**Single-person air shower**

**Who needs it**
- Cleanroom operators, whose staff carry dust in on their clothing.
- A walk-through airlock with two doors, between gowning room and cleanroom. It blows filtered air at one standing person.

**Targets**
- 300 units a year.
- Both sides of the clothing blown at once, from hip to shoulder.
- Jets of at least 20 m/s, even with filters due for change. Each can be re-aimed by hand by 20° or more.
- Standing room at least 650 mm wide between anything that projects from the walls. Doorways at least 550 mm clear.
- Step at the door 40 mm at most. The floor carries 1,500 N on one heel.
- Doors open 90° or more with at most 60 N at the handle.
- Never more than one door open in use. A stop button or loss of power frees both.

**Size and mass**
- At most 1,450 mm wide, 2,450 mm high and 1,100 mm between the outer door faces. Door hardware may project 250 mm further at each end.
- At most 400 kg, delivered assembled and lifted by crane.

**Must fit**
- M10 floor anchors in a rectangle, 940 mm across the passage by 610 mm along it.
- Supply: 380 V, three phases, neutral and earth, 50 Hz; at most 4 A per phase.
- H13 panel filters of 610 x 610 x 70 mm, which sites keep in stock.
- No connection to building ductwork.

**Environment and service**
- Indoors, -5 to 45 °C, up to 85% humidity, wiped with 70% isopropanol.
- Both long sides are walled in, so routine service is from inside. Monthly service needs no tools.

**Maker**
- A sheet-metal and welding shop with two fitters per unit.
- Dedicated press tools only for pieces needed more than 10,000 times a year.

**Design reasoning**

**What the air has to do**

Without ductwork the air must circulate: in near the floor, through a blower and a filter, and out of the jets. I aim for 25 m/s, to stay above 20 as the filters load. Six 30 mm jets on each side take 6 × 0.000707 m² × 25 = 0.106 m³/s.

The pressure on each side adds up as follows: jets 0.6 × 25² = 375 Pa, a spent filter 250 Pa, grille and prefilter about 40 Pa, and the 64 x 96 mm blower outlet, at 17 m/s, 180 Pa. That is 845 Pa.

Twelve jets a side would cover more cloth but double the flow. The filter would then take 500 Pa and the same outlet 720 Pa, together more than the wheel below can give. Six it is, in two columns 420 mm apart, at 722, 1,097 and 1,472 mm above the tread.

**One blower per wall, at the floor**

A single blower in the roof would fit under 2,450 mm. It would have to be changed overhead from inside the chamber, though, and the return air would need its own duct up each wall. Instead each side case holds its own blower at the bottom, behind the return grille, and its own 610 mm filter behind the jets. The blower comes out through a 660 mm wide opening at floor level.

The wheel is 204 mm across and runs at 2,800 rpm, a tip speed of 29.9 m/s. With forward-curved blades I expect about ρu² = 1.2 × 29.9² = 1,070 Pa, an estimate still to be tested. It clears the scroll by about 9 mm at the cut-off. A bought 550 W flange motor drives it directly.

**Where 250 mm of wall goes**

From the chamber face outward, the upper bay holds:
- nozzles, 66 mm
- a gap, 24 mm
- filter, 70 mm
- squeezed gasket, 4 mm
- filter wall, 1.5 mm
- rear plenum, 83.5 mm
- skin, 1 mm

That makes 250 mm. The blower fits the same depth. Its inlet faces the outer skin across 38 mm, a quarter of the 152 mm throat, so the air enters through an area equal to the throat's. Two such cases and an 800 mm passage give 1,300 mm.

**Doors that leave room for a person**

A leaf that opened inward would sweep 716 mm of a chamber that can be at most about 1,020 mm long. Even for a central doorway of 550 mm, a sliding leaf would park out to 825 mm from the centreline, where the limit is 725. So both doors swing outward, to 133°, on three lift-off hinges.

Each leaf is two nested 1 mm pans bonded over 38 mm of paper honeycomb, with a toughened pane in each skin. Thin sheet holds no machine thread, so tapped plates are bonded in wherever hinges, closer or armature are screwed on.

A motor bolt could trap someone when power fails. An electromagnet lets go. Rated at 1,800 N and 560 mm from the hinge, it resists 1,800 × 560 / 669 = 1,500 N at the handle. The stop buttons are in series with the feed to both magnets and to the blowers' contactor.

The magnets hang below the header, and they set the headroom: 2,070 mm above the sill. In a cabinet 100 mm lower it would be 1,970 mm, and tall users would have to duck.

**Jets that stay where they are aimed**

Each nozzle is a 70 mm ball held between the edge of a dish and an O-ring, which both seals and holds it by friction. At 25° the root of the spout meets the dish's edge, and that is the stop. The nozzle panel is 1.2 mm sheet. Four cross stiffeners keep 375 Pa from bowing it, and two uprights hold its long edges on the gasket between the screws.

**A low floor**

The tread is 30 mm up. A 1.5 mm tread is bonded to a 2 mm pan on five ribs, with bearers under the tread's ends and the sills. The widest span between rib walls is 78 mm. With 1,500 N on a 60 mm heel, the moment is 1,500 × (78/4 − 60/8) = 18,000 N·mm. On a strip 60 mm wide and 3.5 mm thick that is 147 MPa, below yield for both steels.

**Materials and processes at 300 a year**

Isopropanol and humidity rule out paint where people wipe, so the cases, panels and doors are stainless steel 304, laser-cut and folded. Cases and door frames are TIG-welded. Most of the case sheet is 1 mm. The four outer skins cover 8.4 m², so 2 mm would add 66 kg, nearly twice the slack under the mass limit. Blower housings and wheels lie before the filter and are galvanised. The base pan and its ribs are powder-coated mild steel.

Balls, dishes and retainers, 3,600 of each a year, are spun, since that is too few for press tools. The wheel blades, 60 × 300 = 18,000 a year, are stamped. Foam gaskets, 600 of each kind a year, are knife-cut to templates. Hubs and handle spacers are turned from aluminium.

Motors, filters, hinges, closers, magnets, latches, glass, switchgear and push buttons are bought.

**Building it from the inside out**

1. Press in the clinch nuts and tack on the motor gland's nut, which no hand reaches later. Weld each case, closing it with skins and lid, and seal it.
2. Screw both cases to the base and lay the tread.
3. Fit the roof case, then the door frames.
4. Slide in the blowers and push their rubber mounts under the feet.
5. Fit controls and wiring, then the roof lid.
6. Clamp the filters and fit the nozzle panels, service panels and grilles, then plug in the lamp's insert.
7. Hang the leaves while open and connect the closers.

**Check against the brief**

- Volume: the press-tool rule is met, as only the blades, 18,000 a year, are stamped. Whether two fitters per unit can build 300 a year isn't shown; their hours must be added up first.
- Coverage: the jets span hip to shoulder on both sides, but in rows 375 mm apart, and each jet is only some 200 mm wide halfway across. Cover between the rows is unproven: the aim must be worked out and tried on clothing. Shoes and the top of the hood are not reached: at 25° a jet rises or falls only about 205 mm by the middle of the passage.
- Jet speed: to be tested; 25 m/s calculated with spent filters.
- Aiming: met, 25° each way.
- Standing room: met, 756 mm between the inner stop button, 24 mm proud, and the line of the opposite latch wing, 20 mm proud. Only the door frames come closer, with 680 mm between their stops.
- Doorway: met, 602 mm past the inner handle with the leaf at 90°.
- Step: met, 30 mm.
- Floor load: met, 147 MPa over the pan. The two bearers under the tread's ends are 790 mm long, which just clears the jambs. At 670 mm, like those under the sills, they would leave about 65 mm of 1.5 mm tread to span alone in each corner behind the door frames, and a heel there would dent it.
- Door swing: met, 133°.
- Door force: to be tested. An EN 1154 size 2 closer may take up to 36 N·m to open, which is 36 / 0.669 = 54 N, before seals. A leaf weighs some 41 kg by its pieces, just over the 40 kg meant for size 2. Whether it still shuts must be tested too, as a size 3 may take 47 / 0.669 = 70 N. Before release the leaf must lose over 1 kg; panes of 4 mm would save 2.8 kg.
- Interlock: to be tested with the controller's firmware, which is separate work. Release on stop or power loss is wired directly.
- Size: met. The body is 1,300 mm wide, 1,000 mm between door faces and 2,307 mm high over its top screws. The closer arms project 211 mm.
- Mass: to be weighed. A sum by piece gives 364 kg, too near 400 to call met. Four M12 points in the lids take the crane's eye bolts; to be tested under load. Slung at 45°, an M12 eye bolt is rated for 240 kg, and of four on a stiff body only two are counted: 480 kg. M10 would be good for 340 kg, less than the cabinet weighs.
- Anchors and filter size: met, with 12 mm holes at 940 x 610 mm and a seat for 610 x 610 x 70 mm.
- Supply: met while running, 2 × 1.4 + 0.4 = 3.2 A. The motors draw some five times their 2.8 A for a moment as they start, about 14 A, which the 6 A type D breaker lets pass. Whether the 4 A limit covers that is still to be asked of the buyer; if so, inverters must start them.
- Ductwork: met, none needed.
- Environment: to be tested. Stainless steel suits it. The display window and the gauge's are real glass, as acrylic may craze under alcohol.
- Service: met. Filters and blowers come out from inside, the grille and prefilter without tools. The lamp's housing is reached only under the roof lid, so its LEDs and lens are one insert, which is pulled out and unplugged from below.

Weak spots still open:
- One gauge watches only the left filter, and both are changed on its reading. The right one may clog unseen, so it needs a gauge of its own.
- The grille's lower edge is pulled onto its foam by weight alone, 41 N where a full squeeze needs about 180 N. It may stand up to a millimetre out, until softer foam or a second latch low down draws it in.

design.py (build123d, millimetres) builds the pieces and their assembly, and ends with product, the parts list, where each made piece names the folder of its shop programs. Its other words: bodies: what moves as one, the first standing still; joins: how the copies of a body hold; joints: a tree, each at 0 in the pose drawn; stops: copies that meet at the end of a range; loops: pins that close a linkage; order: each copy with the way it comes from, and how far; show: about six seconds of the product at work; bends: pressed aside as the other moves; carries: the load of its use; yearly: how many are made in a year; spec: the ratings, loads, sizes and flows of such a product; drives: what moves each axis; tools: tool points with their payload; harnesses: wires and cables with their ends, holds and runs, cut to length. Part 1 of 5:

FILE: design.py
"""Single-person stainless air shower, blowing from both sides. The exit door faces -y."""

import math
from collections import namedtuple
from functools import reduce
from itertools import product as combinations
from operator import mul

from build123d import *


# ---------------------------------------------------------------- cabinet
WIDTH, DEPTH, HEIGHT = 1300, 1000, 2300
PASSAGE, FLOOR, CEILING = 800, 30, 2200
CASE_W = (WIDTH - PASSAGE) / 2
SHEET, PANEL_T, STIFF, HEAVY, PLATE, BACKING = 1, 1.2, 1.5, 2, 2.5, 3  # sheet gauges; inside bend radius = gauge
LONG_BEND = 3  # inside radius of the full-height folds
CORNER, FLANGE = LONG_BEND + SHEET, 20
CLEAR = {3: 3.4, 4: 4.5, 5: 5.5, 6: 6.6, 12: 13.5}  # clearance holes
TAPPED = {4: 4, 5: 5, 6: 6}  # thickness of a tapped plate, by its thread
CLINCH = {4: (5.4, 7.9, 2), 5: (6.4, 8.7, 2), 6: (8.7, 11, 4)}  # clinch nuts: hole, body, height
TAPPER, SMALL_TAPPER, PILOT, SMALL_PILOT = 4.2, 2.9, 3.3, 2.3  # tapping screws and their pilot holes
STANDOFF_D, STANDOFF_H = 4.2, 12
EDGE, PLAY = 0.5, 0.1  # chamfer of turned pieces; clearance of pins and shafts
RIVET_HOLE = {3: 3.1, 4: 4.1}
WASHER = {4: (4.3, 9, 0.8), 6: (6.4, 12, 1.6)}  # bore, outside, thickness
CLINCH_SHANK, SUNK_HEAD = 0.9, 2.24  # a clinch nut's shank; an ISO 10642 head, in thread diameters

# ---------------------------------------------------------------- side case: x runs outward from the chamber wall
BAY, OPENING = 360, 330  # half the span between the partitions, and between their seats
PANEL_GAP = 1
PANEL_FOAM, PANEL_FOAM_SET = 3, 2  # gaskets, free and squeezed: soft closed-cell foam of some 15 kPa
HEPA_FOAM, HEPA_FOAM_SET, OUTLET_FOAM, OUTLET_FOAM_SET = 6, 4, 8, 5.2
FOAM_R, FOAM_HOLE, FOAM_SPACER_BORE = 3, 10, 5.3  # corners and screw holes of the gaskets; a spacer lies in each hole
SEAT = PANEL_T + PANEL_FOAM_SET
BACK = CASE_W - SHEET
CASE_FOOT, CASE_TOP = HEAVY, HEIGHT - SHEET
SEAM_FLANGE, WALL_FLANGE, SEAM_PLAY = 15, 25, 0.2
LOW_SEAM, HIGH_SEAM = 567, 1835
KICK_TOP, DECK_SEAT, HEAD_RAIL = 52, 50, 2175
FAN_DECK, TOP_DECK, BAY_SILL = LOW_SEAM - DECK_SEAT / 2, HIGH_SEAM - DECK_SEAT / 2, HIGH_SEAM + DECK_SEAT / 2
ANCHORS, ANCHOR_D = [(70, -305), (70, 305)], 12  # for M10 floor anchors
BASE_SCREWS = [(y, 16) for y in (-315, -235, 235, 315)]  # on both sides of the blower stand
ROOF_SCREW_Y, ROOF_SCREW_Z = (400, 450), 2245
ROOF_PORT_Y, ROOF_PORT_Z = 180, 2245  # cable ways from bay to roof, mains on one side and 24 V on the other
ROOF_PORTS = [(s * ROOF_PORT_Y, ROOF_PORT_Z) for s in (-1, 1)]
SIGNAL_X, POWER_X, SHAFT_PORT_Z, MOTOR_PORT = 55, 112, 2270, (76, 440)  # cable ways through the lock partition
SHAFT_PORTS = [(x, SHAFT_PORT_Z) for x in (SIGNAL_X, POWER_X)]
PORT_D, RAIL_PORT_D, GROMMET_BORE, GROMMET_D, GROMMET_HEAD, GROMMET_BARB = 32, 40, 26, 36, 2, 3
MAINS_THREAD, MOTOR_THREAD = 20, 16  # cable glands M20 and M16
HAND_HOLE_AT, HAND_HOLE, HAND_HOLE_R, HAND_COVER, HAND_COVER_R = (CASE_W / 2, 1585), (120, 310), 20, (160, 350), 10
COVER_SCREWS = [(x, y) for x in (-70, 70) for y in (-135, 0, 135)]
BEAD_W, BEAD_H = 7, 5  # silicone fillets
LIFT_X, LIFT_Y, LIFT_BEAM = 185, 335, (40, 24)  # lifting points M12, and the channel that carries them

# ---------------------------------------------------------------- wall panels and nozzles
PANEL_W = 2 * (BAY - PANEL_GAP)
GRILLE = (FLOOR + PANEL_GAP, LOW_SEAM - PANEL_GAP)
NOZZLE_PANEL = (LOW_SEAM + PANEL_GAP, HIGH_SEAM - PANEL_GAP)
SERVICE_PANEL = (HIGH_SEAM + PANEL_GAP, CEILING - PANEL_GAP)
PANEL_SCREW_Y = 344
NOZZLE_SCREWS = [(s * PANEL_SCREW_Y, 621 + 290 * k) for s in (-1, 1) for k in range(5)]
SERVICE_SCREWS = [(s * PANEL_SCREW_Y, z) for s in (-1, 1) for z in (1887, 2147)]
STIFFENER_Z, GRILLE_STIFFENER_Z, STIFFENER_L, STIFFENER_WEB = (610, 930, 1305, 1775), 440, 600, 30
UPRIGHT_Y, UPRIGHT = 325, (STIFFENER_Z[0], STIFFENER_Z[-1] + FLANGE)  # they hold the nozzle panel's edges down between its screws
NOZZLE_AT = [(y, 752 + 375 * k) for y in (-210, 210) for k in range(3)]
DISH_D, DISH_MOUTH, DISH_FLOOR, DISH_HOLE, NOZZLE_HOLE = 160, 142, 108, 65.8, 146
BALL_D, BALL_DEPTH, DISH_Z = 70, 39, 12  # the ball's centre lies BALL_DEPTH behind the wall, DISH_Z behind the dish
JET_D, SPOUT_D, SPOUT_L, SPOUT_ROOT, BALL_INLET, TILT = 30, 38, 43, 44, 45, 25  # SPOUT_ROOT: degrees from the axis
ORING, ORING_Z = (65, 4), -11.6
RETAINER_D, RETAINER_HOLE, NOZZLE_STUD, NOZZLE_STUD_R = 102, 66, 3, 45
SPUN_R, TIGHT_SPUN_R = 3, 2  # corners of spun pieces
LATCH_Z, LATCH_BEZEL, WING = 481, (28, 4), (36, 7, 16)  # quarter-turn latch of the grille
LATCH_D, LATCH_FLATS, LATCH_L, LATCH_SHAFT, LATCH_SQUARE, LATCH_THREAD = 22, 20, 18, 14, 8, 12
CAM, CAM_X, CAM_LAP = (45, 19, 3), LATCH_L + 0.2, 16  # its cam: reach, width and thickness; face; lap on the keeper
CLEAT_Y, CLEAT_W, CLEAT_DROP = 275, 60, 10  # the grille hangs on the kick rail by two cleats at 45 degrees
Foam = namedtuple("Foam", "side end margin")  # a panel's gasket: its widths, and how far it keeps from the upper and lower edge
GRILLE_FOAM, NOZZLE_FOAM, SERVICE_FOAM = Foam(12, 8, 3), Foam(26, 12, 11), Foam(26, 18, 1)
PREFILTER, PREFILTER_RIM, PREFILTER_PLEATS, PREFILTER_Z = (595, 220, 15), 12, 20, 190  # G4 panel
SLOT, SLOT_PITCH, SLOT_COUNT = (54, 6), (14, 62), (40, 3)  # return slots
PREFILTER_RAIL, SIDE_RAIL_DROP = (120, 16, 12), 45  # length, foot and lip; the side rails sit low, so the filter lifts out under the latch
PREFILTER_SIDE_PLAY, PREFILTER_LIP_PLAY = 1.5, 0.5  # between the filter's frame and each rail

# ---------------------------------------------------------------- HEPA filter
HEPA, HEPA_T, HEPA_RIM, HEPA_PLEATS, HEPA_Z = 610, 70, 20, 36, 1015  # EN 1822 panel filter 610 x 610 x 70
FILTER_SEAT, FILTER_FOOT, FILTER_SLOPE, FILTER_TOP = 164, 128, (595, 660), 1370
FILTER_BACK = [(FILTER_FOOT, FAN_DECK + SHEET), (FILTER_FOOT, FILTER_SLOPE[0]),
               (FILTER_SEAT + STIFF, FILTER_SLOPE[1]), (FILTER_SEAT + STIFF, FILTER_TOP)]  # the filter wall's face toward the blower
HEPA_FRONT, FILTER_TUBE = FILTER_SEAT - HEPA_FOAM_SET - HEPA_T, (12, 2)
BAR_Y, BAR_SCREW, BAR = (HEPA - HEPA_RIM) / 2, 325, (26, 14, 676)
FILTER_SCREWS = [(s * BAR_Y, HEPA_Z + k * BAR_SCREW) for s in (-1, 1) for k in (-1, 1)]
LEDGE_W, LEDGE_L = 50, 400

# ---------------------------------------------------------------- blower: z along the shaft from the motor's face
FAN_X, FAN_Y, FAN_Z = 141, -50, 320
RPM, MOTOR_W = 2800, 550  # 6.4 m3/min against some 1000 Pa: 25 m/s from six jets
SCROLL_W = 64
SCROLL_TOP, SCROLL_LEFT, SCROLL_BOTTOM, SCROLL_RIGHT, CUTOFF, THROAT = 122, -145, -168, 190, 92, 158
SCROLL_RADII = (10, 109, 131, 154, 176)
SCROLL_MARGIN, OUTLET_FLANGE, NECK_R = 15, 18, 10
OUTLET = FAN_DECK - OUTLET_FOAM_SET - FAN_Z
OUTLET_SIZE = (SCROLL_W, SCROLL_RIGHT - CUTOFF - 2 * SHEET)
OUTLET_AT = (FAN_X + PLATE + SCROLL_W / 2, FAN_Y + (SCROLL_RIGHT + CUTOFF) / 2)
INLET_Z = PLATE + SCROLL_W
TIE, OUTLET_BOLT = CLEAR[5] / 2, OUTLET - 28
TIE_BOLTS = [(-11, SCROLL_TOP + TIE), (SCROLL_LEFT - TIE, -11), (11, SCROLL_BOTTOM - TIE),
             (SCROLL_RIGHT + TIE, 12), (SCROLL_RIGHT + TIE, OUTLET_BOLT), (CUTOFF - TIE, OUTLET_BOLT)]
FAN_FOOT, MOUNT_D, MOUNT_H, MOUNT_THREAD = -200, 25, 20, 8
FOOT_X, MOTOR_FOOT_Z, INLET_FOOT_Z = (-140, 185), -85, 46
MOUNTS = [(FAN_X + z, FAN_Y + x) for z in (MOTOR_FOOT_Z, INLET_FOOT_Z) for x in FOOT_X]
STAND_TOP, STAND_MARGIN = FAN_Z + FAN_FOOT - MOUNT_H, 22
MOTOR_D, MOTOR_L, MOTOR_END, MOTOR_FACE = 140, 115, 10, 12  # over the fins, length, rear wall, flange
FINS, FIN, FIN_SPAN = 24, (8, 3), (-101, -18)
JOURNAL_D, STATOR_BORE, AIR_GAP, ROTOR_SPAN = 20, 66, 0.3, (-90, -25)
BOX, BOX_WALL, BOX_X, BOX_DEPTH, BOX_Z, BOX_ENTRY = 72, 8, -105, 36, MOTOR_PORT[0] - FAN_X, -18  # the motor's terminal box
BOX_SCREWS, BOX_THREAD, BOX_PITCH = [(s * (BOX - BOX_WALL) / 2, 0) for s in (-1, 1)], 10, 12
BOX_TERMINALS, BOX_REACH = (48, 18, 24), 45  # the terminal block, and its distance from the gland
SPIGOT, MOTOR_PCD, MOTOR_FLANGE, SHAFT_D, SHAFT_L, KEY, KEY_L = 70, 85, 105, 14, 30, 5, 20  # IEC 71 B14 face and shaft end; the shoulder stands HUB_Z proud
KEY_FLOOR, KEYWAY, SHAFT_THREAD = SHAFT_D / 2 - 3, SHAFT_D / 2 + 2.3, 12.5  # DIN 6885; centre hole M5 to DIN 332
SPIGOT_PLAY, HUB_PLAY, HUB_WASHER_D = 0.3, 0.2, 24
HUB_Z, HUB_L, HUB_D, HUB_FLANGE, HUB_FLANGE_T, HUB_RIVET_R = 4, 31, 30, 60, 5, 22
WHEEL_D, WHEEL_EYE, DISC_T, WHEEL_Z = 204, 160, 1.2, 12
BLADES, BLADE_L, BLADE_AT, BLADE_LEG, BLADE_R, BLADE_ANGLE, TAB_L = 30, 47, 95, 13, 7, 25, 2
TAB_PLAY, TAB_HEAD = 0.1, (0.4, 0.3)  # room all round a tab in its slot; spread and height of its peened head
INLET_HOLE, INLET_THROAT, INLET_FLANGE, INLET_DEPTH, INLET_BELL, INLET_RIVET_R = 168, 152, 200, 10, 6, 92
GUARD_SLOT, GUARD_RADII, GUARD_SPOKE, GUARD_SPOKES = 6, range(13, 80, 8), 4, 4  # finger guard to EN ISO 13857

# ---------------------------------------------------------------- doorway: y runs inward from the cabinet's face
FRAME_FACE, FRAME_DEPTH, REBATE, STOP = 38, 75, 45, 22
DOORWAY, HEADER = PASSAGE / 2 - FRAME_FACE, CEILING - FRAME_FACE
SOFFIT = HEADER - STOP
FRAME_SCREW_Y = FRAME_DEPTH + 12
JAMB_SCREW_Z = [150 + 450 * k for k in range(5)]
HEADER_SCREW_X = (-280, -90, 320)
LEAF_W, LEAF_H, LEAF_T, LEAF_FOOT = 716, 2120, 40, 35
LEAF_Z = LEAF_FOOT + LEAF_H / 2
CORE_T = LEAF_T - 2 * SHEET
CORE_NOTCH, CORE_PLAY = 12, 1  # the honeycomb clears hinge plates and other inserts
WINDOW, WINDOW_R, WINDOW_Z, SURROUND = (472, 1302), 60, 1157, 27
SKIN_LAP, GLASS_EDGE, GLASS_T, GLAZING_T, CHANNEL_LEG = 6, 17, 5, 10, 15
LINER_IN, LINER_W = 24, LEAF_T - SHEET - GLAZING_T  # the bright band between the panes
HINGE_X, HINGE_Y, HINGE_Z = -360, -8, (286, 1699, 1948)
KNUCKLE_D, KNUCKLE_L, THRUST_T, PIN_D, PIN_L, PIN_LEAD = 14, 52, 2, 8, 30, 1.5
HINGE_MID = (KNUCKLE_L + THRUST_T) / 2
HINGE_HOLES = [(14, -16), (14, 16), (28, 0)]
HINGE_PLATE, HINGE_PLATE_Y = (30, 60), 21
HANDLE_X, HANDLE_Z, HANDLE_L, HANDLE_PITCH = 309, 1037, 315, 278
HANDLE_HEEL, HANDLE_WEB, HANDLE_OUT, HANDLE_GRIP, GRIP_R, HEEL_R = 11, 18, 50, 47, 20, 3
HANDLE_AT = [(HANDLE_X, HANDLE_Z + s * HANDLE_PITCH / 2) for s in (-1, 1)]
SPACER_D, SPACER_THREAD = 16, 16
SEAL_W, SEAL_H, SEAL_HEEL, SEAL_T, SEAL_BEND = 10, 6, 3, 1, 0.5  # lip strip, free; it sits in a gap of 5
SEAL_IN = 11  # its middle from the frame's reveal
SWEEP_Y = 30  # the same strip under the leaf wipes the sill
CLOSER_X, CLOSER_Z, CLOSER, CLOSER_FOOT = -195, 2127, (142, 58, 42), (180, 7)
CLOSER_HOLES = [(x, z) for x in (-81, 81) for z in (-9.5, 9.5)]
CLOSER_R, CLOSER_BOSS, CLOSER_CAP, CAP_R = 13, (22, 2), (20, 11), 4
PISTON_Y, END_PLUG, VALVE_D, VALVE_PITCH = -33, 33, 8, 16
CLOSER_PLATE = (190, 40)
SPINDLE = Vector(CLOSER_X, -28)
ARM_L, ARM_ANGLE, ARM_Z, ARM_T, ARM_RISE = 185, -68, 2158, 6, 14
SHOE, SHOE_Z, SHOE_PITCH = Vector(-135, -18), 2182, 38
ELBOW = SPINDLE + Vector(ARM_L, 0).rotate(Axis.Z, ARM_ANGLE)
FOREARM_L, FOREARM_Z, FOREARM_W = (ELBOW - SHOE).length, ARM_Z + ARM_RISE + ARM_T, 9
PINION_D, PINION_SQUARE, PINION_THREAD, ARM_PIN, PIN_TOP = 14, 9, 14, 7, ARM_T + 2 * PLAY
PINION_TOP = ARM_Z + ARM_T - CLOSER_Z
ARM_EYE, ARM_W, ARM_CRANK, ELBOW_CAP = 22, (20, 16), (16, 42), (12, 18)
FOREARM_EYE, SLEEVE, SLEEVE_ENDS = 16, (13, 8), (40, 60)
SHOE_PLATE, SHOE_LUG = (54, 20), 4
SHOE_BACKING = (120, 20)  # in the header
FOREARM_ANGLE = math.degrees(math.atan2(ELBOW.Y - SHOE.Y, ELBOW.X - SHOE.X))
DOOR_SWING = 133  # one degree short of where the closer's arm is stretched and stops the leaf
LOCK_X, LOCK, LOCK_PITCH, LOCK_SCREW_Y = 200, (170, 22, 38), 150, 61
ARMATURE, ARMATURE_PAD, PAD_D, ARMATURE_PLATE = (130, 33, 11), 2, 24, (120, 40)
GUIDE_PINS, GUIDE_PIN, GUIDE_HOLE = [(-50, 0), (50, 0)], (5, 8), 7  # they let the armature rock, but not turn
MAGNET_PLATE = (190, 19)  # in the header
LOCK_Y, LOCK_Z = LEAF_T + ARMATURE_PAD + ARMATURE[2], SOFFIT - LOCK[2] / 2
REED_X, REED, REED_PITCH, REED_Y = 40, (48, 13, 10), 34, 61
REED_Z = SOFFIT - 10
HEADER_PORTS, LEAD_HOLE, LEAD_COLLAR = [(LOCK_X, LOCK_SCREW_Y), (REED_X, REED_Y)], 11, (10, 5)  # ways of their leads

# ---------------------------------------------------------------- base and roof
BASE_H = FLOOR - STIFF
RIB_Y, RIB_W = [128 * k for k in range(-2, 3)], 50
BEARER_W, SILL_BEARER_L, TREAD_BEARER_L, TREAD_BEARER_Y = 40, 670, 790, 109  # under the sills and the tread's ends; y from the cabinet's face
ROOF_H, ROOF_LIP = CASE_TOP - CEILING, 30
LID_SCREWS = [(x, s * (DEPTH / 2 - 20)) for s in (-1, 1) for x in (-360, -120, 120, 360)]
CEILING_PORTS = [(x, FRAME_DEPTH - FLANGE) for x, _ in HEADER_PORTS]
LAMP, LAMP_CASE, LENS, LENS_R, LAMP_LEAD_X = (640, 100, 18), (596, 84), (580, 60), 3, 50
INSERT_H, LENS_GRIP, LENS_CATCH = 14, 6, (0.6, 6, 8)  # the lamp's insert: height in the lamp, and below the ceiling; its ribs' reach and edges
LAMP_STUDS, LAMP_HOLE = [(x, y) for x in (-310, 310) for y in (-30, 30)], 4.8  # holes for M4 to ISO 273, coarse

# ---------------------------------------------------------------- controls
COLUMN_X, PILOT_Z, BUTTON_Z = CASE_W / 2, 1927, 1502
SMALL_UNIT, LARGE_UNIT, UNIT_PLAY = 19, 22, 0.3  # panel units; the large one to IEC 60947-5-1
SMALL_BEZEL, STOP_BEZEL, BUZZER_CAP, SENSOR_BEZEL = (22, 2), (29, 10), (29, 8), (28, 2)  # diameters and heights
PILOT_LENS, SENSOR_LENS, BUTTON_RISE = (16, 4), (20, 6), 4.5
BUTTON_BORE, BUTTON_SUNK, PUSH_STROKE, STOP_STROKE, MUSHROOM, UNIT_THREAD = 15, 10, 2, 4, (36, 10), 14
SOUND_HOLE, SOUND_HOLE_R = 2.5, 7
WIRE_ENTRY, SMALL_WIRE_ENTRY, UNIT_WIRE_ENTRY = (4, 8), (3, 8), (2.5, 6)  # mouths of terminals: diameter and depth
SCREW_WELL, SCREW_WELL_IN = (4, 3), 6  # over a terminal's screw
BUZZER_Z, STOP_Z, SENSOR_Z, SWITCH_Z, MAINS_X, MAINS_Z, STRIP_Y = 1540, 1370, 1200, 1700, 65, 2110, -383  # entry side
PILOT_L, PUSH_L, BUZZER_L, STOP_L, SENSOR_L, UNIT_PITCH = 28, 32, 35, 40, 45, 5  # lengths behind the panel, pitch of the terminals
SWITCH, SWITCH_ENTRY, SWITCH_WAYS, SWITCH_PITCH, SWITCH_NECK = (72, 54, 60), 48, 5, 14, 7
KNOB_SHAFT, KNOB_DISC, KNOB_BAR = (10, 20), (42, 5), (10, 38, 21)
MAINS_D, MOTOR_CABLE_D, LOOM_D, GLAND_L = 8.8, 6.4, 7, (8, 25)  # cables; a gland's thread and dome
GLAND_HEX, GLAND_NECK, GLAND_NUT = 3.5, 5.5, 5  # heights
GAUGE_Z, GAUGE_D, GAUGE_L, GAUGE_HOLE = 1250, 100, 40, 102  # filter gauge
GAUGE_FLANGE, GAUGE_PCD, GAUGE_RISE, GAUGE_PORTS = 132, 116, 12, [(-15, 0), (15, 0)]  # front flange 100 to EN 837
DIAL_D, DIAL_SWEEP, TICKS, TICK, TICK_R = 92, 270, 11, (8, 1, 0.3), 38  # a tick for each 50 Pa
DIAL_ZERO = 90 + DIAL_SWEEP / 2
POINTER, POINTER_Z, POINTER_HUB, ARBOR = (38, 10, 2), 3, 8, (3, 10)  # reach, tail and width
TAP_AT = [(COLUMN_X + x, 1330) for x in (-75, 75)]  # pressure taps after and before the HEPA filter
TAP_THREAD, TAP_FLATS, TAP_NUT, COLLET, HOSE_D, HOSE_BORE = (12, 8), 17, 4, (11, 12), 6, 4  # push-in fittings
FASCIA, FASCIA_HOLE = (150, 150), (110, 120)
FASCIA_SCREWS = [(x, y) for x in (-65, 65) for y in (-65, 65)]
KEYS = [(x, -38) for x in (-34, 0, 34)]
DISPLAY_Y, DISPLAY_WINDOW, DISPLAY_PANE, DISPLAY_BOARD = 22, (44, 28), (56, 40), (84, 54)
CONTROL_X, CONTROL_Z, CONTROL_PLATE = 150, (BAY_SILL + HEAD_RAIL) / 2, (640, 204)  # in the left bay
CONTROL_SCREWS = [(x, y) for x in (-308, 308) for y in (-60, 60)]
BRACKET_Y, BRACKET_H = 295, 160  # free edge and height of the plate's brackets
MAIN_BOARD_X, MAIN_BOARD, BOARD_T, BOARD_EDGE, BOARD_HOLE = -210, (160, 100), 1.6, 5, 3.2
MAIN_HOLES, DISPLAY_HOLES = [[(a * (length / 2 - BOARD_EDGE), b * (width / 2 - BOARD_EDGE)) for a in columns for b in (-1, 1)]
                             for (length, width), columns in ((MAIN_BOARD, (-1, 0, 1)), (DISPLAY_BOARD, (-1, 1)))]
RAIL_X, RAIL_L, RAIL_W, RAIL_H, RAIL_BACK, RAIL_BEND = 80, 400, 35, 7.5, 27, 0.8  # EN 60715 top-hat rail
DUCT, DUCT_SLOT, DUCT_PITCH, DUCT_Y, FIXING = (25, 60), 10, 20, 88, 40  # FIXING: length less the distance between the screws
DUCTS = LOWER_DUCT, UPPER_DUCT = (30, -DUCT_Y, 460), (-40, DUCT_Y, 240)  # x, y, length
DUCT_SILL, DUCT_SKIRT, DUCT_CATCH = 10, 3, 0.5
RAIL_SCREWS = [(RAIL_X + s * (RAIL_L - FIXING) / 2, 0) for s in (-1, 1)]
DUCT_SCREWS = [(x + s * (length - FIXING) / 2, y) for x, y, length in DUCTS for s in (-1, 1)]
PLATE_EARTH, DECK_EARTH, ROOF_EARTH, NUT_M5, LUG_T = (290, 88), (50, -280), (-170, 220), 4.7, 1

# ---------------------------------------------------------------- switchgear on the rail
Gear = namedtuple("Gear", "width height shoulder depth poles pitch entry knob")  # entry: how far the wires lie from the plate
SUPPLY = Gear(53, 90, 40, 62, 2, 10, 24, None)
CONTROL_BREAKER, MAIN_BREAKER = [Gear(18 * poles, 82, 52, 74, poles, 18, 24, (18 * poles - 4, 8, 10)) for poles in (1, 3)]
CONTACTOR, RELAY = Gear(45, 77, 66, 92, 3, 10, 38, (14, 10, 2)), Gear(45, 80, 62, 88, 3, 10, 38, (10, 10, 3))
TERMINAL, END_CLAMP = Gear(6, 44, 40, 47, 1, 6, 24, None), Gear(8, 44, 28, 35, 0, 0, 0, None)
AUX_ENTRY = 52  # of the contactor's coil and the relays' trip contacts
GEAR_FOOT, GEAR_CATCH = 3, 0.6  # a case's distance from the plate, and its grip behind the rail's lips
SUPPLY_X, CONTROL_BREAKER_X, MAIN_BREAKER_X, CONTACTOR_X, RELAY_X, INCOMER_X = -80, -40, 0, 60, (180, 120), 240
TERMINAL_X = [INCOMER_X + TERMINAL.width * (k - 1.5) for k in range(4)]  # L1, L2, L3, N
MOTOR_EARTH_X, PLATE_EARTH_X = [x + 27 for x in RELAY_X], 274
CASE_EARTH_X, ROOF_EARTH_X = [x + TERMINAL.width for x in MOTOR_EARTH_X]
EARTH_X = [TERMINAL_X[-1] + TERMINAL.width, *MOTOR_EARTH_X, PLATE_EARTH_X, CASE_EARTH_X, ROOF_EARTH_X]  # a clamp for each earth wire
END_CLAMP_X = (-112, 223)

# ---------------------------------------------------------------- sockets of the boards: reference, place, nets from pin 1
Socket = namedtuple("Socket", "ref at nets")
LINK = ["+5V", "GND", "DATA", "CLOCK", "LATCH", "KEYS"]
POWER_SOCKET = Socket("J1", (70, 22), ["+24V_IN", "GND"])
ROOF_SOCKET = Socket("J2", (30, 40), ["+24V", "LAMP", "SAFE", "EXIT_LOCK", "SAFE", "ENTRY_LOCK", "SENSE", "EXIT_SHUT", "SENSE", "ENTRY_SHUT",
                                      "SENSE", "RELEASE", "SENSE", "EXIT_RED", "EXIT_GREEN"])
COLUMN_SOCKET = Socket("J3", (-40, 40), [*LINK, "SENSE", "ENTRY_RED", "ENTRY_GREEN", "SENSE", "GND", "PRESENT",
                                         "SENSE", "BUZZER", "+24V", "SAFE"])
COIL_SOCKET = Socket("J4", (50, -36), ["SAFE", "COIL"])
LINK_SOCKET = Socket("J1", (-34, 0), LINK)
KEY_SOCKET = Socket("J2", (0, -20), ["GND", "LAMP_KEY", "SHORTER_KEY", "LONGER_KEY"])

# ---------------------------------------------------------------- cable ways
TIE_MOUNT, TIE_BRIDGE, TIE_SLOT = (20, 5), (10, 6), 5
MOTOR_LANE, SIGNAL_LANE, MAINS_LANE = -405, -440, SWITCH_ENTRY - DEPTH / 2  # where the cables hang in a shaft
MOTOR_TIE_X, FEED_TIE_X, MOTOR_TIE_Z = 225, 185, (1750, 1500, 1250)  # on the partition, within reach of the hand hole
TIE_PITCH, BRANCH_DROP, BRANCH_BOW = 145, 28, 22  # looms: widest pitch of the ties; from a tie down to its unit, and behind the unit
BRANCH_Z = ((PILOT_Z, BUTTON_Z), (PILOT_Z, 1830, BUZZER_Z, STOP_Z, SENSOR_Z))  # right and left shaft; at 1830 there is a tie but no unit
ROOF_TIE_X, LAMP_TIE_Y, HEADER_TIE, LID_TIE_Y = 290, -110, ((LOCK_X + REED_X) / 2, 210), (190, -270)
ROOF_LANES = {"roof motor": (ROOF_PORT_Y, 3), "roof signal": (-ROOF_PORT_Y, 6)}  # place, and number of ties


# ================================================================ frames and placing
def wall(x=0, y=0, z=0):
    """A frame on a plane parallel to the chamber wall: X along y, Y up, Z into the side case."""
    return Pos(x, y, z) * Plane.YZ.location


def front(x=0, y=0, z=0):
    """A frame on a plane parallel to the door: X along x, Y up, Z out of the cabinet."""
    return Pos(x, y, z) * Plane.XZ.location


def up(z):
    return Pos(0, 0, z)


def spots(points, z=0):
    return [Pos(x, y, z) for x, y in points]


def circle_of(radius, count, start=0):
    return [tuple(Vector(radius, 0).rotate(Axis.Z, start + 360 * k / count))[:2] for k in range(count)]


def row_of(count, pitch):
    return [(pitch * (k - (count - 1) / 2), 0) for k in range(count)]


def spaced(stations, pitch):
    """The stations, and even steps of that pitch at most between them."""
    counts = [math.ceil(abs(b - a) / pitch) for a, b in zip(stations, stations[1:])]
    return [a + round((b - a) * k / n) for a, b, n in zip(stations, stations[1:], counts) for k in range(n)] + [stations[-1]]


def places(*levels):
    """Every chain of one location from each level; a level is a location or a list of them."""
    return [reduce(mul, chain) for chain in combinations(*(v if isinstance(v, list) else [v] for v in levels))]


def placed(piece, *levels):
    return [place * piece for place in places(*levels)]


SAME, FLIP, TURN, ABOUT = Pos(), Rot(180, 0, 0), Rot(0, 180, 0), Rot(0, 0, 180)
CASES = RIGHT, LEFT = places([SAME, ABOUT], Pos(PASSAGE / 2, 0, 0))
DOORS = places([SAME, ABOUT], Pos(0, -DEPTH / 2, 0))  # exit, entry
NOZZLES = places(CASES, [wall(BALL_DEPTH, y, z) * TURN for y, z in NOZZLE_AT])
LATCHES = places(CASES, wall(z=LATCH_Z) * TURN)
FANS = places(CASES, wall(FAN_X, FAN_Y, FAN_Z))
LOCK_WEB = front(0, -BAY) * TURN  # on the lock partition's outer face, Z toward the middle of the case
HAND_HOLES = places(CASES, Pos(HAND_HOLE_AT[0], 0, HAND_HOLE_AT[1]), LOCK_WEB)
LIFT_POINTS = places(CASES, [Pos(LIFT_X, s * LIFT_Y, CASE_TOP) for s in (-1, 1)])
HINGES = places(DOORS, [Pos(HINGE_X, HINGE_Y, z) for z in HINGE_Z])
JAMB_HINGES = places(DOORS, [wall(-DOORWAY, 0, z - HINGE_MID) for z in HINGE_Z])
LEAF_HINGES = places(DOORS, [wall(-LEAF_W / 2, 0, z + HINGE_MID) * FLIP for z in HINGE_Z])
HANDLES = places(DOORS, [front(HANDLE_X, 0, HANDLE_Z), front(HANDLE_X, LEAF_T, HANDLE_Z) * FLIP])
PANES = places(DOORS, [front(0, y, WINDOW_Z) for y in (SHEET / 2, LEAF_T - SHEET / 2)])
EXIT_COLUMN, ENTRY_COLUMN = places(CASES, front(COLUMN_X, -DEPTH / 2))
ENTRY_STRIP = LEFT * wall(0, STRIP_Y) * TURN
FASCIA_AT = ENTRY_COLUMN * Pos(0, BUTTON_Z)
CONTROLS = LEFT * wall(CONTROL_X, 0, CONTROL_Z) * TURN
RAIL = CONTROLS * Pos(0, 0, STIFF)
PILOTS = places([EXIT_COLUMN, ENTRY_COLUMN], Pos(0, PILOT_Z))
RELEASE = EXIT_COLUMN * Pos(0, BUTTON_Z)
FASCIA_KEYS = places(FASCIA_AT, spots(KEYS, SHEET))
BUTTONS = [RELEASE, *FASCIA_KEYS]
STOP_BUTTONS = places([ENTRY_COLUMN, ENTRY_STRIP], Pos(0, STOP_Z))
SENSOR, BUZZER = places(ENTRY_STRIP, [Pos(0, SENSOR_Z), Pos(0, BUZZER_Z)])
MAIN_SWITCH = ENTRY_COLUMN * Pos(0, SWITCH_Z)
GAUGE = ENTRY_COLUMN * Pos(0, GAUGE_Z)
GAUGE_SCREWS = circle_of(GAUGE_PCD / 2, 3, 90)
TAPS = places(LEFT * front(0, -BAY), spots(TAP_AT))
MAINS_GLAND = LEFT * front(MAINS_X, -DEPTH / 2, MAINS_Z)
MOTOR_GLANDS = places(CASES, Pos(MOTOR_PORT[0], 0, MOTOR_PORT[1]) * LOCK_WEB * Pos(0, 0, SHEET))
BOX_MOUTH = wall(BOX_X, 0, BOX_Z) * Rot(0, 0, 90) * FLIP  # on the motor: X along the shaft, Y up, Z out of the box
BOX_GLAND = BOX_MOUTH * front(0, BOX / 2, BOX_ENTRY) * FLIP
EARTH_STUDS = places(CASES, Pos(*DECK_EARTH, TOP_DECK)) + [CONTROLS * Pos(*PLATE_EARTH), Pos(*ROOF_EARTH, CEILING)]
EARTH_NUTS = [stud * up(t) for stud, t in zip(EARTH_STUDS, (SHEET, SHEET, STIFF, SHEET))]
BEHIND = Pos(0, 0, -SHEET) * FLIP  # where the nut of a panel unit bears
BOARD_POSTS = (places(CONTROLS * Pos(MAIN_BOARD_X, 0), spots(MAIN_HOLES))
               + places(FASCIA_AT * Pos(0, DISPLAY_Y, SHEET), spots(DISPLAY_HOLES), FLIP))
ROOF_SCREWS = places(CASES, [wall(0, s * y, ROOF_SCREW_Z) for s in (-1, 1) for y in ROOF_SCREW_Y])
JAMB_SCREWS = places(CASES, [wall(0, s * (DEPTH / 2 - FRAME_SCREW_Y), z) for s in (-1, 1) for z in JAMB_SCREW_Z])
HEADER_SCREWS = places(DOORS, [Pos(x, FRAME_SCREW_Y, CEILING) for x in HEADER_SCREW_X])
SHOE_SCREWS = places(DOORS, [front(SHOE.X + s * SHOE_PITCH / 2, 0, SHOE_Z) for s in (-1, 1)])
LOCK_SEATS = places(DOORS, Pos(LOCK_X, LOCK_SCREW_Y, SOFFIT))
LOCK_HOLES, REED_HOLES, SHOE_HOLES = row_of(2, LOCK_PITCH), row_of(2, REED_PITCH), row_of(2, SHOE_PITCH)
MOUNT_TOPS = places(CASES, [Pos(*at, STAND_TOP + MOUNT_H + t) for at, t in zip(MOUNTS, (PLATE, PLATE, STIFF, STIFF))])
MOUNT_FEET = places(CASES, spots(MOUNTS, STAND_TOP - HEAVY), FLIP)
NOZZLE_STUDS = circle_of(NOZZLE_STUD_R, 3, 90)
MOTOR_SCREWS = circle_of(MOTOR_PCD / 2, 4, 45)
INLET_RIVETS = circle_of(INLET_RIVET_R, 4, 45)
HUB_RIVETS = circle_of(HUB_RIVET_R, 4, 45)
HINGE_PLATE_HOLES = [(y - HINGE_PLATE_Y, z) for y, z in HINGE_HOLES]
CONTROLLER = CONTROLS * Pos(MAIN_BOARD_X, 0, STANDOFF_H)
DISPLAY = FASCIA_AT * Pos(0, DISPLAY_Y, SHEET - STANDOFF_H - BOARD_T)

# Cable tie mounts: X along the cable, Z away from the sheet
UNDER_LID, ON_ROOF = up(CASE_TOP) * Rot(0, 0, 90) * FLIP, up(CEILING + SHEET)
SIGNAL_TIE_Z = [[z + BRANCH_DROP for z in spaced(heights, TIE_PITCH)] for heights in BRANCH_Z]
LID_TIES = {name: case * Pos(x, y) * UNDER_LID for name, case, x, y in (
    ("right bay 1", RIGHT, POWER_X, 60), ("right bay 2", RIGHT, POWER_X - 12, -220),
    ("left bay", LEFT, POWER_X - 12, -220), ("feed", LEFT, POWER_X + 10, -300),
    *[(f"loom {n}", LEFT, SIGNAL_X, y) for n, y in enumerate(spaced(LID_TIE_Y, TIE_PITCH), 1)])}
SIDES = ("right", "left")
SIGNAL_TIES = {f"{side} signal {n}": case * wall(SHEET, SIGNAL_LANE, z) * Rot(0, 0, 90)
               for side, case, heights in zip(SIDES, CASES, SIGNAL_TIE_Z) for n, z in enumerate(heights, 1)}
POWER_TIES = {f"{name} {n}": case * front(x, -BAY, z) * Rot(0, 0, 90) for name, case, x, heights in (
    ("right motor", RIGHT, MOTOR_TIE_X, MOTOR_TIE_Z), ("left motor", LEFT, MOTOR_TIE_X, MOTOR_TIE_Z),
    ("left feed", LEFT, FEED_TIE_X, MOTOR_TIE_Z[:1])) for n, z in enumerate(heights, 1)}
PLATE_TIES = {"plate": RAIL * Pos(TERMINAL_X[2], (CONTROL_PLATE[1] - TIE_MOUNT[0]) / 2) * Rot(0, 0, 90)}
ROOF_TIES = {**{f"{kind} {n}": ON_ROOF * Pos(x, y) for kind, (y, count) in ROOF_LANES.items()
                for n, (x, _) in enumerate(row_of(count, 2 * ROOF_TIE_X / (count - 1)), 1)},
             **{name: door * ON_ROOF * Pos(*HEADER_TIE) * Rot(0, 0, 90) for name, door in zip(("exit header", "entry header"), DOORS)},
             "lamp lead": ON_ROOF * Pos(LAMP_LEAD_X, LAMP_TIE_Y) * Rot(0, 0, 90)}
TIES = {**LID_TIES, **ROOF_TIES, **SIGNAL_TIES, **POWER_TIES, **PLATE_TIES}

# ================================================================ features
CUT = Mode.SUBTRACT
ON = (Align.CENTER, Align.CENTER, Align.MIN)


def block(x, y, z, mode=Mode.ADD):
    """A box between two values on each axis."""
    with Locations([tuple(sum(span) / 2 for span in (x, y, z))]):
        Box(*(abs(b - a) for a, b in (x, y, z)), mode=mode)


def both(half):
    return -half, half


def rod(d, z0, z1, at=(0, 0), mode=Mode.ADD):
    with Locations((*at, (z0 + z1) / 2)):
        Cylinder(d / 2, abs(z1 - z0), mode=mode)


def holes(frame, points, d, depth=4):
    """Round holes at points of a frame, reaching depth to either side of it."""
    with Locations(*places(frame, spots(points))):
        Cylinder(d / 2, 2 * depth, mode=CUT)


def window(frame, size, radius, depth=4):
    with BuildSketch(Plane(frame)) as opening:
        RectangleRounded(*size, radius)
    extrude(opening.sketch, depth, both=True, mode=CUT)


def hexagon(flats, z0, z1, mode=Mode.ADD):
    with BuildSketch(Plane.XY.offset(z0)) as outline:
        RegularPolygon(flats / 2, 6, major_radius=False)
    extrude(outline.sketch, z1 - z0, mode=mode)


def folded(path, t, radii=None):
    """The section of a folded sheet that lies to the left of path. radii: inside, one for each corner."""
    points = [Vector(*p) for p in path]
    ways = [(b - a).normalized() for a, b in zip(points, points[1:])]
    lefts = [Vector(-w.Y, w.X) for w in ways]
    other = [p + (a + b) * (t / (1 + a.dot(b))) for p, a, b in zip(points, lefts[:1] + lefts, lefts + lefts[-1:])]
    with BuildSketch() as section:
        Polygon(*points, *reversed(other), align=None)
        for k, r in enumerate(radii or [t] * (len(path) - 2), 1):
            turns_left = ways[k - 1].cross(ways[k]).Z > 0
            for corner, outside in ((points[k], turns_left), (other[k], not turns_left)):
                fillet(section.vertices().sort_by_distance(corner)[0], r + t * outside)
    return section.sketch


def fold(frame, path, t, span, radii=None):
    """A folded sheet: its section lies in the frame's XY and runs over span along the frame's Z."""
    extrude(frame * Pos(0, 0, span[0]) * folded(path, t, radii), span[1] - span[0], dir=Plane(frame).z_dir)


def pan(length, width, t, walls, radius=None):
    """A tray on z = 0. walls: (height, return lip, length or None) toward +x, +y, -x and -y."""
    outer = (radius or t) + t
    Box(length - 2 * outer, width - 2 * outer, t, align=ON)
    for k, (height, lip, span) in enumerate(walls):
        out, along = (length / 2, width) if k % 2 == 0 else (width / 2, length)
        path = [(out - 2 * outer, 0), (out, 0), (out, height)] + [(out - lip, height)] * bool(lip)
        fold(Rot(0, 0, 90 * k) * front(), path, t, both((span or along - 2 * outer) / 2), [outer - t] * (len(path) - 2))


def spun(path, t, radii):
    revolve(Plane.XZ * folded(path, t, radii), Axis.Z)


def inset(by):
    """Size and corner radius of the window's outline, by so much inside the surround's outer edge."""
    return (WINDOW[0] - 2 * by, WINDOW[1] - 2 * by), WINDOW_R - by


def flat(size, t, radius, points=(), d=0):
    """A flat plate with round corners and like holes."""
    with BuildPart() as plate:
        with BuildSketch():
            RectangleRounded(*size, radius)
        extrude(amount=t)
        if points:
            holes(SAME, points, d, t)
    return plate.part


# ================================================================ side case
def make_sole():
    return flat((CASE_W, DEPTH), HEAVY, CORNER, [(x - CASE_W / 2, y) for x, y in ANCHORS], ANCHOR_D)


def make_case_lid():
    eyes = [(LIFT_X - CASE_W / 2, y) for y in both(LIFT_Y)]
    return flat((CASE_W, DEPTH), SHEET, CORNER, eyes, CLEAR[12])


def skin():
    """Half of a case's outside: wall strip, column face and outer side as far as the seam."""
    with BuildPart() as sheet:
        fold(SAME, [(WALL_FLANGE, -BAY), (0, -BAY), (0, -DEPTH / 2), (CASE_W, -DEPTH / 2), (CASE_W, 0),
                    (CASE_W - SEAM_FLANGE, 0)], SHEET, (CASE_FOOT, CASE_TOP), [LONG_BEND] * 4)
        holes(wall(), [(FRAME_SCREW_Y - DEPTH / 2, z) for z in JAMB_SCREW_Z], CLINCH[5][0])
        holes(wall(), [(-y, ROOF_SCREW_Z) for y in ROOF_SCREW_Y], CLINCH[5][0])
    return sheet.part


def make_hinge_skin():
    with BuildPart() as sheet:
        add(skin().mirror(Plane.XZ))
    return sheet.part


def make_exit_skin():
    with BuildPart() as sheet:
        add(skin())
        holes(front(COLUMN_X, -DEPTH / 2), [(0, PILOT_Z), (0, BUTTON_Z)], SMALL_UNIT + UNIT_PLAY)
    return sheet.part


def make_entry_skin():
    column = front(COLUMN_X, -DEPTH / 2)
    with BuildPart() as sheet:
        add(skin())
        holes(column, [(0, PILOT_Z)], SMALL_UNIT + UNIT_PLAY)
        holes(column, [(0, STOP_Z), (0, SWITCH_Z)], LARGE_UNIT + UNIT_PLAY)
        holes(column, [(MAINS_X - COLUMN_X, MAINS_Z)], MAINS_THREAD + UNIT_PLAY)
        window(column * Pos(0, BUTTON_Z), FASCIA_HOLE, 5)
        holes(column * Pos(0, BUTTON_Z), FASCIA_SCREWS, CLINCH[4][0])
        holes(column, [(0, GAUGE_Z)], GAUGE_HOLE)
        holes(column * Pos(0, GAUGE_Z), GAUGE_SCREWS, CLINCH[4][0])
        holes(wall(0, STRIP_Y), [(0, BUZZER_Z), (0, STOP_Z), (0, SENSOR_Z)], LARGE_UNIT + UNIT_PLAY)
    return sheet.part


def partition():
    """A channel that shuts off the cable shaft; its inner flange is the seat of the wall panels."""
    with BuildPart() as sheet:
        fold(SAME, [(SEAT, -OPENING), (SEAT, -BAY), (BACK, -BAY), (BACK, -OPENING)], SHEET, (CASE_FOOT, CASE_TOP), [LONG_BEND] * 2)
        holes(wall(SEAT), [(y, z) for y, z in NOZZLE_SCREWS + SERVICE_SCREWS if y < 0], CLINCH[5][0])
    return sheet.part


def make_lock_partition():
    with BuildPart() as sheet:
        add(partition())
        window(front(0, -BAY) * Pos(*HAND_HOLE_AT), HAND_HOLE, HAND_HOLE_R)
        holes(front(0, -BAY) * Pos(*HAND_HOLE_AT), COVER_SCREWS, CLINCH[4][0])
        holes(front(0, -BAY), SHAFT_PORTS, PORT_D)
        holes(front(0, -BAY), [MOTOR_PORT], MOTOR_THREAD + UNIT_PLAY)
    return sheet.part


def make_gauge_partition():
    with BuildPart() as sheet:
        add(make_lock_partition())
        holes(front(0, -BAY), TAP_AT, TAP_THREAD[0] + UNIT_PLAY)
    return sheet.part


def make_hinge_partition():
    with BuildPart() as sheet:
        add(partition().mirror(Plane.XZ))
    return sheet.part


DECK_W, DECK_X = BACK - SEAT, (BACK + SEAT) / 2


def seam_slot(back, z):
    """Room for the two skins' seam flanges."""
    block((back + SHEET - SEAM_FLANGE - SEAM_PLAY, back), both(SHEET + SEAM_PLAY), z, CUT)
    block((back - CORNER, back), both(CORNER), z, CUT)


def deck():
    with BuildPart() as sheet:
        end = (FLANGE, 0, DECK_W - 2 * CORNER)
        pan(DECK_W, 2 * (BAY - SHEET), SHEET, [(FLANGE, 0, 2 * OPENING), end, (DECK_SEAT, 0, 2 * OPENING), end])
        seam_slot(DECK_W / 2, (0, FLANGE))
    return sheet.part


def make_fan_deck():
    with BuildPart() as sheet:
        add(deck())
        window(Pos(OUTLET_AT[0] - DECK_X, OUTLET_AT[1]), OUTLET_SIZE, 2)
    return sheet.part


def make_top_deck():
    with BuildPart() as sheet:
        add(deck())
        holes(Pos(-DECK_X, 0), [DECK_EARTH], 5)
    return sheet.part


def make_kick_rail():
    with BuildPart() as sheet:
        fold(front(), [(0, KICK_TOP - CASE_FOOT), (0, 0), (FLANGE, 0)], SHEET, both(OPENING))
        holes(wall(z=-CASE_FOOT), BASE_SCREWS, CLEAR[4])
    return sheet.part


def make_head_rail():
    with BuildPart() as sheet:
        fold(front(), [(FLANGE, 0), (0, 0), (0, HEAD_RAIL - CASE_TOP)], SHEET, both(OPENING))
        holes(wall(z=-CASE_TOP), ROOF_PORTS, RAIL_PORT_D)
    return sheet.part


def make_filter_wall():
    """Parts the blower's plenum from the clean one; its face is the seat of the 610 x 610 HEPA filter."""
    foot, top = FAN_DECK + SHEET, (FILTER_TOP, FILTER_TOP + FLANGE)
    with BuildPart() as sheet:
        fold(front(), [(FILTER_FOOT - FLANGE, foot), *FILTER_BACK, (BACK, top[0]), (BACK, top[1])], STIFF, both(BAY - SHEET))
        window(wall(FILTER_SEAT, 0, HEPA_Z), (HEPA - 2 * HEPA_RIM,) * 2, 5)
        holes(wall(FILTER_SEAT), FILTER_SCREWS, CLINCH[6][0])
        seam_slot(BACK, top)
        for side in (-1, 1):
            block((BACK - CORNER, BACK), (side * OPENING, side * BAY), top, CUT)
            block((0, BACK), (side * (BAY - 3 * SHEET), side * BAY), (foot, FAN_DECK + FLANGE), CUT)
    return sheet.part


def level_bead(t):
    """A silicone fillet under a level sheet of thickness t, along partitions and skins and round the seam."""
    lip, seat, back = BEAD_W - OPENING, SEAT + BEAD_W, BACK - BEAD_W
    half = [(0, lip), (seat, lip), (seat, BEAD_W - BAY), (back, BEAD_W - BAY), (back, -BEAD_W), (back - SEAM_FLANGE, -BEAD_W)]
    with BuildPart() as bead:
        with BuildSketch(Plane.XY.offset(-BEAD_H)):
            with Locations((DECK_X, 0)):
                RectangleRounded(DECK_W, 2 * BAY, CORNER)
            Polygon((BACK - LONG_BEND, 0), *[(BACK, y) for y in both(CORNER / 2)], align=None, mode=CUT)
        extrude(amount=BEAD_H + 2 * t)
        block((0, BACK - SHEET), both(BAY - 2 * SHEET), (t, 2 * t), CUT)
        with BuildSketch() as room:
            Polygon(*half, *[(x, -y) for x, y in reversed(half)], align=None)
        extrude(room.sketch, t, mode=CUT)
        loft([room.sketch, up(-BEAD_H) * offset(room.sketch, BEAD_H, kind=Kind.INTERSECTION, mode=Mode.PRIVATE)], mode=CUT)
    return bead.part


def case_walls():
    return [half for sheet in (partition(), skin()) for half in (sheet, sheet.mirror(Plane.XZ))]


def make_deck_bead():
    """Closes a deck's seams and corner reliefs."""
    walls = [up(-FAN_DECK) * sheet for sheet in case_walls()]
    with BuildPart() as bead:
        add(level_bead(SHEET))
        add([Pos(DECK_X, 0) * deck(), *walls], mode=CUT)
    return bead.part


def make_filter_bead():
    """Runs all round the filter wall, on the blower's side, so that no air passes beside the filter."""
    with BuildPart() as bead:
        add(up(FILTER_TOP) * level_bead(STIFF))
        split(bisect_by=Plane.YZ.offset(FILTER_SEAT + 2 * STIFF))
        with BuildSketch(Plane.XZ) as section:
            Polygon(*[(x + BEAD_H, z) for x, z in FILTER_BACK], *[(x - SHEET, z) for x, z in reversed(FILTER_BACK)], align=None)
        for y in both(BAY - BEAD_W / 2):
            extrude(Pos(0, y) * section.sketch, BEAD_W / 2, both=True)
        block((FILTER_FOOT - SHEET, FILTER_FOOT + BEAD_H), both(BAY), (FAN_DECK + SHEET, FAN_DECK + BEAD_W))
        for side in (-1, 1):  # it ends on the deck's flanges
            block((0, BACK), (side * (BAY - 2 * SHEET), side * BAY), (FAN_DECK, FAN_DECK + FLANGE), CUT)
        add([make_filter_wall(), Pos(DECK_X, 0, FAN_DECK) * deck(), *case_walls()], mode=CUT)
    return bead.part


def make_filter_ledge():
    with BuildPart() as sheet:
        fold(front(), [(0, -FLANGE), (0, 0), (-LEDGE_W, 0)], STIFF, both(LEDGE_L / 2))
    return sheet.part


def make_blower_stand():
    (x0, y0), (x1, y1) = MOUNTS[0], MOUNTS[-1]
    a, b, foot = y0 - STAND_MARGIN, y1 + STAND_MARGIN, CASE_FOOT + HEAVY
    with BuildPart() as sheet:
        fold(wall(), [(b + FLANGE, foot), (b, foot), (b, STAND_TOP), (a, STAND_TOP), (a, foot), (a - FLANGE, foot)],
             HEAVY, (x0 - STAND_MARGIN, x1 + STAND_MARGIN))
        holes(Pos(0, 0, STAND_TOP), MOUNTS, CLEAR[6])
    return sheet.part


def make_lifting_beam():
    """Spans the partitions under the lid, so that the eye bolts pull on them in their plane."""
    half, leg = LIFT_BEAM[0] / 2, LIFT_BEAM[1]
    with BuildPart() as sheet:
        fold(front(), [(half, -leg), (half, 0), (-half, 0), (-half, -leg)], BACKING, both(BAY - SHEET))
        holes(SAME, [(0, y) for y in both(LIFT_Y)], CLEAR[12])
    return sheet.part


def make_hand_cover():
    return flat(HAND_COVER, SHEET, HAND_COVER_R, COVER_SCREWS, CLEAR[4])


def gasket(size, border, t, points=()):
    with BuildPart() as foam:
        add(flat(size, t, FOAM_R, points, FOAM_HOLE))
        window(SAME, (size[0] - 2 * border[0], size[1] - 2 * border[1]), FOAM_R, t)
    return foam.part


def make_cover_gasket():
    return gasket(HAND_COVER, (FLANGE, FLANGE), PANEL_FOAM, COVER_SCREWS)

# ================================================================ base and roof
def make_base_pan():
    with BuildPart() as sheet:
        pan(PASSAGE + 2 * SEAT, PANEL_W, HEAVY, [(BASE_H - CASE_FOOT, 0, None), (BASE_H, 0, None)] * 2)
        for x in both(PASSAGE / 2 + SEAT):
            holes(wall(x), [(y, BASE_H - z) for y, z in BASE_SCREWS], PILOT)
    return sheet.part


def make_base_rib():
    h, half = BASE_H - 2 * HEAVY, RIB_W / 2
    with BuildPart() as sheet:
        fold(wall(), [(-half - FLANGE, h), (-half, h), (-half, 0), (half, 0), (half, h), (half + FLANGE, h)],
             HEAVY, both(PASSAGE / 2 - FLANGE))
    return sheet.part


def make_tread_plate():
    end = DEPTH / 2 - FRAME_DEPTH
    with BuildPart() as sheet:
        fold(wall(), [(end, 0), (end, FLOOR), (-end, FLOOR), (-end, 0)], STIFF, both(PASSAGE / 2))
        with GridLocations(PASSAGE, 2 * end, 2, 2):
            Box(2 * (LONG_BEND + STIFF) + 1, 2 * FLANGE + 2, 2 * FLOOR, mode=CUT)  # room for the jambs' flanges
    return sheet.part


def bearer(length):
    half = BEARER_W / 2
    with BuildPart() as sheet:
        fold(wall(), [(half, 0), (half, BASE_H), (-half, BASE_H), (-half, 0)], HEAVY, both(length / 2))
    return sheet.part


def make_floor_bearer():
    return bearer(SILL_BEARER_L)


def make_tread_bearer():
    """Reaches into the corners behind the door frames."""
    return bearer(TREAD_BEARER_L)


def make_roof_case():
    with BuildPart() as sheet:
        pan(PASSAGE, DEPTH, SHEET, [(ROOF_H, 0, None), (ROOF_H, ROOF_LIP, None)] * 2)
        window(SAME, [side + 2 * PANEL_GAP for side in LENS], LENS_R)
        holes(SAME, LAMP_STUDS, 4)
        holes(SAME, [ROOF_EARTH], 5)
        holes(up(ROOF_H), LID_SCREWS, CLINCH[4][0])
        for side, end in zip(places(Pos(0, 0, -CEILING), CASES, wall()), DOORS):
            holes(side, [(s * y, ROOF_SCREW_Z) for s in (-1, 1) for y in ROOF_SCREW_Y], CLEAR[6])
            holes(side, ROOF_PORTS, PORT_D)
            holes(end, [(x, FRAME_SCREW_Y) for x in HEADER_SCREW_X], CLINCH[5][0])
            holes(end, CEILING_PORTS, PORT_D)
    return sheet.part


def make_roof_lid():
    return flat((PASSAGE, DEPTH), SHEET, 2 * SHEET, LID_SCREWS, CLEAR[4])


# ================================================================ wall panels, filters, nozzles
def middle(span):
    return sum(span) / 2


def on_panel(span, points):
    return [(y, z - middle(span)) for y, z, *_ in points]


def panel(span, screws=()):
    return flat((PANEL_W, span[1] - span[0]), PANEL_T, 2, on_panel(span, screws), CLEAR[5])


def panel_gasket(span, foam, screws=()):
    size = (PANEL_W - 2 * PANEL_GAP, span[1] - span[0] - 2 * foam.margin)
    return gasket(size, (foam.side, foam.end), PANEL_FOAM, on_panel(span, screws))


def make_nozzle_panel():
    with BuildPart() as sheet:
        add(panel(NOZZLE_PANEL, NOZZLE_SCREWS))
        holes(SAME, on_panel(NOZZLE_PANEL, NOZZLE_AT), NOZZLE_HOLE)
    return sheet.part


def make_service_panel():
    return panel(SERVICE_PANEL, SERVICE_SCREWS)


def latch_section(play=0):
    """Two flats keep the latch from turning in the grille."""
    with BuildSketch() as section:
        Circle((LATCH_D + play) / 2)
        Rectangle(LATCH_FLATS + play, 2 * LATCH_D, mode=Mode.INTERSECT)
    return section.sketch
